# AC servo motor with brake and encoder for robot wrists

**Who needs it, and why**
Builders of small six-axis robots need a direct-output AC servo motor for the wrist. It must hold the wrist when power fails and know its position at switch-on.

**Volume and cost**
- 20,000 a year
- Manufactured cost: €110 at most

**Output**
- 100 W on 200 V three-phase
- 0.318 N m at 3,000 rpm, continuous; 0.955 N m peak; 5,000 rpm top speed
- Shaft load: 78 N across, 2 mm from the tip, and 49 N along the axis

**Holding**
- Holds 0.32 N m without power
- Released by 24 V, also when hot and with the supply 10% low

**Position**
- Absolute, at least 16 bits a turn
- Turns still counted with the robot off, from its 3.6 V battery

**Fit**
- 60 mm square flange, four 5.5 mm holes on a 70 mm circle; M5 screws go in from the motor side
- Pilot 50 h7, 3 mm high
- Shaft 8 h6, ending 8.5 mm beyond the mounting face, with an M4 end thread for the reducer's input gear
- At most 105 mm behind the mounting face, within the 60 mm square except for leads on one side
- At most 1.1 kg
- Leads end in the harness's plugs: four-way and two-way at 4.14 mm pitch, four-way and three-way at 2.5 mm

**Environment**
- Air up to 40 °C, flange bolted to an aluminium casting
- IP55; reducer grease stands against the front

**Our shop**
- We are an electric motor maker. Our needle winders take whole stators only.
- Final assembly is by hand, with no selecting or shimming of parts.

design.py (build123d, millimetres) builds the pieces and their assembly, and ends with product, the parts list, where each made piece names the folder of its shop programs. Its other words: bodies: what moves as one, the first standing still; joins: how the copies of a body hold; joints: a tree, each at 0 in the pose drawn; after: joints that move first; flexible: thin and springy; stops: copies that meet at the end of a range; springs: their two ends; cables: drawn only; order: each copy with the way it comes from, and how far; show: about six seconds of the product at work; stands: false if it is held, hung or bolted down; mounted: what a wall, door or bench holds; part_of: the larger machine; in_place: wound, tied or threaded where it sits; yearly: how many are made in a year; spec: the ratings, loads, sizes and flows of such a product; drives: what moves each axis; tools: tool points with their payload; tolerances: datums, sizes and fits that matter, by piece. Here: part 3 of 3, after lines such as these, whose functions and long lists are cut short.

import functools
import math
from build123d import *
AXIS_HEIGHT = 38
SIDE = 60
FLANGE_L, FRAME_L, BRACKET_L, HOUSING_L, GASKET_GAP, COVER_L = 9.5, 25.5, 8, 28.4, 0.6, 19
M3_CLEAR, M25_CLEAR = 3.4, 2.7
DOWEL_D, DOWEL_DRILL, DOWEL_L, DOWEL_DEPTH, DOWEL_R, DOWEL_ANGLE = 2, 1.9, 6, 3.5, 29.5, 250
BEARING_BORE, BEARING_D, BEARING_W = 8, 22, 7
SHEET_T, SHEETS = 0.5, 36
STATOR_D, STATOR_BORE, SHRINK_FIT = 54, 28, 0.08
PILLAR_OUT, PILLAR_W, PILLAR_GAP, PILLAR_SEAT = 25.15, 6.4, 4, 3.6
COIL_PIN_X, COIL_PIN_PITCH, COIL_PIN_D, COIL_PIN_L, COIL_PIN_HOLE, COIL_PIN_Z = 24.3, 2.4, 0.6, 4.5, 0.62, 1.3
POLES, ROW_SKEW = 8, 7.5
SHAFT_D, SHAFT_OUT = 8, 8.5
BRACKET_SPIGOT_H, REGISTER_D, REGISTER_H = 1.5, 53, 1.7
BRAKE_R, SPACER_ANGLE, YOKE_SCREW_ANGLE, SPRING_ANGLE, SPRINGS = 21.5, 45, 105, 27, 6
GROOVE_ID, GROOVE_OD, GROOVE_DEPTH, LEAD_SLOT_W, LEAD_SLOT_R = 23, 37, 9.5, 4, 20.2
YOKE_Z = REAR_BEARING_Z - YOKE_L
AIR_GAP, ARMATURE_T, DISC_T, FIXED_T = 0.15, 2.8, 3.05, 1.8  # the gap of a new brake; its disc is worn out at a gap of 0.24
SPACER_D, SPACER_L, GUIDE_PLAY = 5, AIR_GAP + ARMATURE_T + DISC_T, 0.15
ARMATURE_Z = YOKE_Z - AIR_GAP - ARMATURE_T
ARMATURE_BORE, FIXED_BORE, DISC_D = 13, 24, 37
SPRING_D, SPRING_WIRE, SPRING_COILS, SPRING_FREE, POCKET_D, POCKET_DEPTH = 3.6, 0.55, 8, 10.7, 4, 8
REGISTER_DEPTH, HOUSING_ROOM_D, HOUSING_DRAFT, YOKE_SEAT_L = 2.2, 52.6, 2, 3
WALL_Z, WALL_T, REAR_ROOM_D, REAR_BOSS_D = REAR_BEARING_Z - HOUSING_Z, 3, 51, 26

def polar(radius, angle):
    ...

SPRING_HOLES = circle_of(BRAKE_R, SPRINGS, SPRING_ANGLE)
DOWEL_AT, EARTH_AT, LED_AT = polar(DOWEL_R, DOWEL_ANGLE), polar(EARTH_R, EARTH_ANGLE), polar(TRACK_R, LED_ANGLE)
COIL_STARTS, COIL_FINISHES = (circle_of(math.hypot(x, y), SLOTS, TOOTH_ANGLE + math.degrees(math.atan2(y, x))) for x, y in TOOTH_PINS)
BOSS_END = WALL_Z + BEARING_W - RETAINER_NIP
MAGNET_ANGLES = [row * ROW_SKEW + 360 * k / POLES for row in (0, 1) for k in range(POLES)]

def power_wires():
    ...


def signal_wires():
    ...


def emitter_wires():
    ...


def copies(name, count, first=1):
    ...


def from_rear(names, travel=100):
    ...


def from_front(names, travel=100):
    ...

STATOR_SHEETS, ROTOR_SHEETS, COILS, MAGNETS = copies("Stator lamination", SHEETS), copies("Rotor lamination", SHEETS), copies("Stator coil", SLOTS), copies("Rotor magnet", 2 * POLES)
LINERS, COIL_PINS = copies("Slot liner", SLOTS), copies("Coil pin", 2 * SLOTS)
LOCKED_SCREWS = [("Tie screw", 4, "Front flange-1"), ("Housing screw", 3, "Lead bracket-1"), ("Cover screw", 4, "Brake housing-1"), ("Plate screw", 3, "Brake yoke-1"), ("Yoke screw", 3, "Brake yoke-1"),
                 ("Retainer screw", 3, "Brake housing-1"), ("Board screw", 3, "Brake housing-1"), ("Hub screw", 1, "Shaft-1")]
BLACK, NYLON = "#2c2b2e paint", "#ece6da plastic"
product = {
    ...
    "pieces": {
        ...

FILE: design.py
        "Brake yoke": {"folder": "brake_yoke", "material": "sintered steel", "finish": "blackened steel"},
        "Bobbin": {"folder": "bobbin", "material": "PA6-GF30 V0", "finish": "white plastic"},
        "Brake spring": {"folder": "brake_spring", "material": "spring steel", "finish": "grey steel"},
        "Armature": {"folder": "armature", "material": "steel DC01", "finish": "blackened steel"},
        "Friction disc": {"folder": "friction_disc", "material": "bakelite", "finish": "#4a3c30 plastic"},
        "Fixed plate": {"folder": "fixed_plate", "material": "steel DC01", "finish": "blackened steel"},
        "Spacer": {"folder": "spacer", "material": "cold-heading steel C10C", "finish": "blackened steel"},
        "Encoder base": {"folder": "encoder_base", "material": "PPS-GF40", "finish": "black plastic"},
        "Disc hub": {"folder": "disc_hub", "material": "aluminium 6061-T6", "finish": "aluminium"},
        "Encoder board": {"folder": "encoder_board", "material": "FR4", "finish": "green plastic"},
        "Power bush": {"folder": "power_bush", "material": "rubber NBR", "finish": "black rubber"},
        "Signal bush": {"folder": "signal_bush", "material": "rubber NBR", "finish": "black rubber"},
        "Stator coil": {"bought": "enamelled copper wire 0.3 mm, grade 2, class F, 138 turns, 2 ohms", "material": "copper", "finish": "copper", "grams": 5.3},
        "Slot liner": {"bought": "aramid slot insulation paper 0.25 x 22, class F", "material": "aramid paper", "finish": "#e8dfc0 plastic", "grams": 0.16, "flexible": True},
        "Coil pin": {"bought": "knurled solder pin 0.6 x 4.5, tinned brass", "material": "brass, tinned", "finish": "tinned", "grams": 0.01},
        "Potting": {"bought": "epoxy potting resin, heat conducting, class F", "material": "epoxy", "finish": "#34302c plastic", "grams": 14.5},
        "Brake coil": {"bought": "enamelled copper wire 0.17 mm, class F, 1050 turns, 77 ohms, 24 V 7.5 W", "material": "copper", "finish": "copper", "grams": 21},
        "Brake potting": {"bought": "epoxy potting resin, heat conducting, class F", "material": "epoxy", "finish": "#34302c plastic", "grams": 1},
        "Rotor magnet": {"bought": "neodymium arc magnet N38SH, 8 x 8.7 x 2.4, nickel plated", "material": "neodymium", "finish": "nickel", "grams": 1.1},
        "Magnet wrap": {"bought": "glass fibre banding tape, epoxy impregnated, 18 x 0.25", "material": "glass fibre", "finish": "#c8c39b plastic", "grams": 1.8},
        "Bearing inner ring": {"bought": "BEARING 608"},
        "Bearing outer ring": {"bought": "BEARING 608"},
        "Shaft seal": {"bought": "rotary shaft seal 8 x 14 x 4, type A, FKM", "material": "rubber FKM", "finish": "black rubber", "grams": 0.7},
        "Wave washer": {"bought": "wave spring washer for bearing 608, 21.6 x 17.8 x 0.3, 30 N", "material": "spring steel", "finish": "bright steel", "grams": 0.277, "flexible": True},
        "Key": {"bought": "parallel key DIN6885 A 3 x 3 x 10, steel C45", "material": "steel C45", "finish": "bright steel", "grams": 0.66},
        "Dowel": {"bought": "ISO2338 2x6"},
        "Long dowel": {"bought": "ISO2338 2x14"},
        "Tie screw": {"bought": "ISO4762 M3x35", "finish": "blackened steel"},
        "Cover screw": {"bought": "ISO4762 M3x25", "finish": "blackened steel"},
        "Housing screw": {"bought": "ISO7045 M3x30"},
        "Yoke screw": {"bought": "ISO7045 M3x8"},
        "Earth screw": {"bought": "ISO7380 M3x5"},
        "Lock washer": {"bought": "spring lock washer M3, DIN 127 B, 3.1 x 6.2 x 0.8", "material": "zinc steel", "finish": "zinc steel", "grams": 0.114},
        "Retainer screw": {"bought": "ISO7045 M2.5x6"},
        "Board screw": {"bought": "ISO7045 M2.5x16"},
        "Plate screw": {"bought": "ISO4762 M2.5x12"},
        "Hub screw": {"bought": "ISO7380 M3x6"},
        "Earth tag": {"bought": "solder tag M3, straight", "material": "brass, tinned", "finish": "tinned", "grams": 0.105},
        "Code disc": {"bought": "chrome-on-glass absolute code disc 36 x 16 x 1", "material": "glass", "finish": "clear", "grams": 2},
        "Grating": {"bought": "chrome-on-glass index grating 4.4 x 4.4 x 0.5", "material": "glass", "finish": "clear", "grams": 0.03},
        "Turn magnet": {"bought": "ring magnet 12 x 6 x 2, magnetised across, neodymium", "material": "neodymium", "finish": "nickel", "grams": 1.3},
        "Emitter LED": {"bought": "infrared point-source LED for encoders, TO-46 with collimating lens, +-2 degrees, 850 nm, 1.5 V 20 mA, legs trimmed", "material": "glass", "finish": "clear", "grams": 0.3},
        "Photodiode array": {"bought": "photodiode array for absolute encoders, with tracking sine-cosine interpolator, 17 bits, QFN-16 4 x 4, 3.3 V", "material": "epoxy", "finish": "black plastic", "grams": 0.05},
        "Board socket": {"bought": "JST GH socket SM07B-GHS-TB, 7 ways, 1 A", "material": "PA6", "finish": NYLON, "grams": 0.3},
        "Board plug": {"bought": "JST GH plug GHR-07V-S, 7 ways, 1 A", "material": "PA6", "finish": NYLON, "grams": 0.15},
        **{f"{lead} tie": {"bought": "cable tie 1.8 x 71, heat-stabilised nylon, 36 N", "material": "PA6", "finish": NYLON, "grams": 0.06, "flexible": True} for lead in ("Power", "Signal")},
        "Power sleeve": {"bought": "soft PVC sleeving 7 x 0.4, black", "material": "soft PVC", "finish": "black rubber", "grams": 2.2, "flexible": True},
        "Signal sleeve": {"bought": "soft PVC sleeving 7 x 0.4, black", "material": "soft PVC", "finish": "black rubber", "grams": 2, "flexible": True},
        "Power plug": {"bought": "latched plug, 4 ways, 4.14 mm pitch, 600 V 9 A, with socket contacts", "material": "PA6", "finish": NYLON, "grams": 2.5},
        "Brake plug": {"bought": "latched plug, 2 ways, 4.14 mm pitch, 600 V 9 A, with socket contacts", "material": "PA6", "finish": NYLON, "grams": 1.4},
        "Signal plug": {"bought": "wire-to-wire plug housing, 4 ways, 2.5 mm pitch, 3 A, with pin contacts", "material": "PA6", "finish": NYLON, "grams": 1.4},
        "Battery plug": {"bought": "wire-to-wire plug housing, 3 ways, 2.5 mm pitch, 3 A, with pin contacts", "material": "PA6", "finish": NYLON, "grams": 1.1},
    },
    "bodies": {
        "housing": ["Front flange-1"],
        "rotor": ["Shaft-1", *ROTOR_SHEETS, *MAGNETS, "Magnet wrap-1", *copies("Balance plate", 2), *copies("Bearing inner ring", 2), "Key-1", "Brake hub-1", "Friction disc-1", "Disc hub-1", "Code disc-1", "Turn magnet-1", "Hub screw-1"],  # the friction disc also floats along its spline
        "armature": ["Armature-1"],
    },
    "joins": [
        *[[a, b, "glue"] for a, b in zip(STATOR_SHEETS, STATOR_SHEETS[1:])],  # bonding varnish
        *[[sheet, "Stator frame-1", "press"] for sheet in STATOR_SHEETS],  # the frame is shrunk on
        *[[coil, f"Insulator-{k}", "tie"] for coil in COILS for k in (1, 2)],
        *[[pin, "Insulator-2", "press"] for pin in COIL_PINS],
        *[[pin, piece, "solder"] for pin, coil in zip(COIL_PINS, 2 * COILS) for piece in (coil, "Connection ring-1")],
        *[["Potting-1", piece, "glue"] for piece in ("Stator frame-1", "Connection ring-1", *copies("Insulator", 2), *LINERS)],  # it also bonds coils and stack
        *[[piece, "Shaft-1", "press"] for piece in (*ROTOR_SHEETS, *copies("Balance plate", 2), *copies("Bearing inner ring", 2), "Key-1")],  # stack and plates on a knurl
        ["Brake hub-1", "Shaft-1", "glue"],  # retaining compound keeps it on its shoulder; the key carries the torque
        ["Shaft seal-1", "Front flange-1", "press"], ["Encoder base-1", "Brake housing-1", "press"],
        *[[magnet, ROTOR_SHEETS[SHEETS // 4 + SHEETS // 2 * (k // POLES)], "glue"] for k, magnet in enumerate(MAGNETS)],  # each magnet is glued to all the sheets of its row
        *[["Magnet wrap-1", piece, "glue"] for piece in (*MAGNETS, *copies("Balance plate", 2))],
        ["Bobbin-1", "Brake yoke-1", "glue"], ["Brake coil-1", "Bobbin-1", "tie"], ["Brake potting-1", "Brake yoke-1", "glue"], ["Brake potting-1", "Brake coil-1", "glue"],
        ["Emitter LED-1", "Encoder base-1", "glue"], ["Grating-1", "Encoder base-1", "glue"],
        ["Code disc-1", "Disc hub-1", "glue"], ["Turn magnet-1", "Disc hub-1", "glue"],
        ["Photodiode array-1", "Encoder board-1", "solder"], ["Board socket-1", "Encoder board-1", "solder"],
        ["Board plug-1", "Board socket-1", "press"],  # held by its contacts and a latch that a finger opens
        *[[screw, tapped, "glue"] for name, count, tapped in LOCKED_SCREWS for screw in copies(name, count)],  # threadlocker
        ["Power sleeve-1", "Power bush-1", "glue"], ["Signal sleeve-1", "Signal bush-1", "glue"],
    ],
    "joints": [
        {"name": "brake", "type": "slide", "on": "housing", "moves": "armature", "at": [ARMATURE_Z, 0, AXIS_HEIGHT], "axis": [1, 0, 0], "range": [0, AIR_GAP]},  # the brake coil pulls it open: 135 N when hot and at 21.6 V, against 63 N of the springs
        {"name": "shaft", "type": "hinge", "on": "housing", "moves": "rotor", "at": [0, 0, AXIS_HEIGHT], "axis": [1, 0, 0], "after": {"brake": AIR_GAP}},
    ],
    "stops": [{"joint": "brake", "at": 0, "between": ["Armature-1", "Friction disc-1"]}, {"joint": "brake", "at": AIR_GAP, "between": ["Armature-1", "Brake yoke-1"]}],
    "springs": [{"copy": f"Brake spring-{k + 1}", "from": ["housing", [YOKE_Z + POCKET_DEPTH, y, AXIS_HEIGHT + z]], "to": ["armature", [YOKE_Z - AIR_GAP, y, AXIS_HEIGHT + z]]} for k, (y, z) in enumerate(SPRING_HOLES)],
    "drives": [
        {"joint": "shaft", "by": ["Stator coil-1", "Rotor magnet-1"], "rated": 0.318, "peak": 0.955, "speed": 30000, "brake": True},
    ],
    "tools": [{"on": "Shaft-1", "at": [-SHAFT_OUT, 0, AXIS_HEIGHT], "payload_kg": 8}],
    # Supplies, all from the robot's controller, which also holds the fuses, the overload trip, the brake's surge suppressor and the stop circuit that cuts the first two:
    #   200 V three-phase, 0.89 A rated, 2.8 A peak, from the servo drive: power plug, red, white and blue wires of 0.3 mm2, connection ring, twelve coils in star; 8.1 ohms a phase and 19 W, cold.
    #   24 V, 0.31 A, from the brake output: brake plug, two black wires, brake coil.
    #   Protective earth: power plug, green-yellow wire, tag, lock washer and screw in the lead bracket; the housings meet on bare faces.
    #   5 V, 0.1 A, and the RS-485 pair: signal plug, four wires, encoder board with its fuse. The board feeds the emitter LED by two wires.
    #   3.6 V battery in the robot, about 15 uA, and frame ground: battery plug, three wires, encoder board with diode and resistor against charging.
    "cables": [*power_wires(), *signal_wires(), *emitter_wires()],
    "order": [
        {"group": "pinned insulator", "steps": [{"put": ["Insulator-2"]}, from_rear(COIL_PINS, 10)]},
        {"group": "stator", "steps": [
            {"put": STATOR_SHEETS[:1]}, *[from_rear(sheet, 20) for sheet in STATOR_SHEETS[1:]],
            from_rear(LINERS, 30), from_front("Insulator-1", 30), from_rear("@pinned insulator", 30), {"put": COILS, "in_place": "wound"},
            from_rear("Connection ring-1", 20), from_front("Stator frame-1", 40), {"put": ["Potting-1"], "in_place": "poured"}]},
        {"group": "rotor", "steps": [
            {"put": ["Shaft-1"]}, from_rear("Balance plate-1"), *[from_rear(sheet) for sheet in ROTOR_SHEETS], from_rear("Balance plate-2"),
            *[{"put": [magnet], "from": [0, *polar(1, angle)], "travel": 20} for magnet, angle in zip(MAGNETS, MAGNET_ANGLES)],
            {"put": ["Magnet wrap-1"], "in_place": "wound"}, from_front(["Bearing inner ring-1", "Bearing outer ring-1"], 30),
            {"put": ["Key-1"], "from": [0, 1, 0], "travel": 20}, from_rear("Brake hub-1", 50)]},
        {"group": "field coil", "steps": [{"put": ["Bobbin-1"]}, {"put": ["Brake coil-1"], "in_place": "wound"}]},

        {"group": "brake", "steps": [
            {"put": ["Brake yoke-1"]}, from_front("@field coil", 30), {"put": ["Brake potting-1"], "in_place": "poured"},
            from_front(copies("Brake spring", SPRINGS), 30), from_front(copies("Spacer", 3), 30), from_front("Armature-1", 30),
            from_front("Friction disc-1", 30), from_front("Fixed plate-1", 30), from_front(copies("Plate screw", 3), 30), from_rear("Brake housing-1", 40), from_rear(copies("Yoke screw", 3), 30),
            from_rear(["Bearing inner ring-2", "Bearing outer ring-2"], 30), from_rear("Bearing retainer-1", 30), from_rear(copies("Retainer screw", 3), 30)]},
        {"group": "light source", "steps": [{"put": ["Encoder base-1"]}, from_front("Emitter LED-1", 20), from_rear("Grating-1", 20)]},
        {"group": "board", "steps": [{"put": ["Encoder board-1"]}, from_front("Photodiode array-1", 10), from_rear("Board socket-1", 10)]},
        {"put": ["Front flange-1"]}, from_rear("Shaft seal-1", 30), from_rear(["Dowel-1", "Wave washer-1"], 30), from_rear("@stator", 40), from_rear("@rotor"),
        from_rear("Lead bracket-1"), from_rear("Long dowel-1", 30), from_rear(copies("Tie screw", 4), 60), from_rear("Earth tag-1"), from_rear("Lock washer-1"), from_rear("Earth screw-1"), from_rear("Power bush-1"),
        {"put": ["Power tie-1"], "in_place": "tied"},
        # the rear bearing takes the shaft's tail 8 mm before the splines meet, and is pressed by its inner ring; 24 V on the coil frees the disc, and the shaft is turned until the teeth drop in
        # the shaft's nose, 5.5 proud of the pilot, stands on a turning anvil meanwhile, so no force passes through the front bearing
        # the brake's two leads pass outside the tie, and are drawn out through the bush as it comes, so that no loop stays beside the hub
        from_rear("@brake"), from_rear(copies("Housing screw", 3), 40),
        from_rear("@light source", 30), from_rear("Disc hub-1", 30), from_rear("Hub screw-1", 30), from_rear("Turn magnet-1", 30), from_rear("Code disc-1", 30),  # the disc is centred on the turning shaft
        from_rear("@board", 30), from_rear(copies("Board screw", 3), 30),
        {"put": ["Board plug-1"], "from": [0, 1, 0], "travel": 30}, from_rear("Gasket-1", 30), from_rear("Signal bush-1", 30), {"put": ["Signal tie-1"], "in_place": "tied"},
        from_rear("Encoder cover-1", 40), from_rear(copies("Cover screw", 4), 40),
        {"put": ["Power sleeve-1", "Signal sleeve-1"], "in_place": "threaded"},  # the wires go through each bush before its notch is closed
        *[{"put": [f"{name} plug-1"], "from": [0, -1, 0], "travel": 60} for name in ("Battery", "Signal")], *[from_rear(f"{name} plug-1", 40) for name in ("Brake", "Power")],
    ],
    "show": [{"move": {"brake": AIR_GAP}, "seconds": 0.5}, {"move": {"shaft": 180}, "seconds": 1}, {"move": {"shaft": -90}, "seconds": 1.2}, {"move": {"shaft": 1080}, "seconds": 3, "steady": True}, {"move": {"brake": 0}, "seconds": 0.5}],
    "tolerances": {
        # the shrink fit of the stack
        "Stator lamination": {"features": [{"at": [0, (STATOR_D + SHRINK_FIT) / 2, SHEET_T / 2], "size": [-0.04, 0.04]}]},
        "Stator frame": {"features": [{"at": [0, STATOR_D / 2, FRAME_L / 2], "size": "JS7"}]},
        # the holes that the coil pins' knurls bite into
        "Insulator": {"features": [{"at": [x, y, (COIL_PIN_Z + PILLAR_SEAT) / 2], "d": COIL_PIN_HOLE, "size": [-0.02, 0.04]} for x, y in COIL_STARTS + COIL_FINISHES]},
        # the three lengths that set the brake's air gap
        "Spacer": {"datums": [[0, (M25_CLEAR + SPACER_D) / 4, 0]], "features": [{"at": [0, (M25_CLEAR + SPACER_D) / 4, SPACER_L], "place": 0.01}]},
        "Armature": {"datums": [[0, (FIXED_BORE + DISC_D) / 4, 0]], "features": [{"at": [0, (FIXED_BORE + DISC_D) / 4, ARMATURE_T], "place": 0.01}]},
        "Friction disc": {"datums": [[0, (FIXED_BORE + DISC_D) / 4, DISC_T]], "features": [{"at": [0, (FIXED_BORE + DISC_D) / 4, 0], "place": 0.02}]},
        # the end of the rear bearing's boss and the encoder's pads, which are faced in one cut, from the yoke's seat
        "Brake housing": {"datums": [[0, -GROOVE_OD / 2, WALL_Z], [0, REGISTER_D / 2, REGISTER_DEPTH / 2], [*DOWEL_AT, DOWEL_DEPTH / 2]],
                          "features": [{"at": [0, -(BEARING_D + REAR_BOSS_D) / 4, BOSS_END], "place": 0.03}, {"at": [0, (REAR_ROOM_D + SIDE) / 4, HOUSING_L], "place": 0.03}]},
    },
    "stands": False,
    "mounted": ["Front flange-1"],
    "part_of": "wrist of a six-axis industrial robot",
    "spec": {
        "grams": 900, "volts": 200, "watts": 100,
        "mates": [["Front flange-1", "PCD 70"], ["Shaft-1", "M4"]],
        "loads": [{"on": "Shaft-1", "newtons": 78, "way": [0, 0, -1], "at": [2 - SHAFT_OUT, 0, AXIS_HEIGHT]}, {"on": "Shaft-1", "newtons": 49, "way": [1, 0, 0], "at": [-SHAFT_OUT, 0, AXIS_HEIGHT]}, {"joint": "shaft", "newton_metres": 0.955}],
    },
}
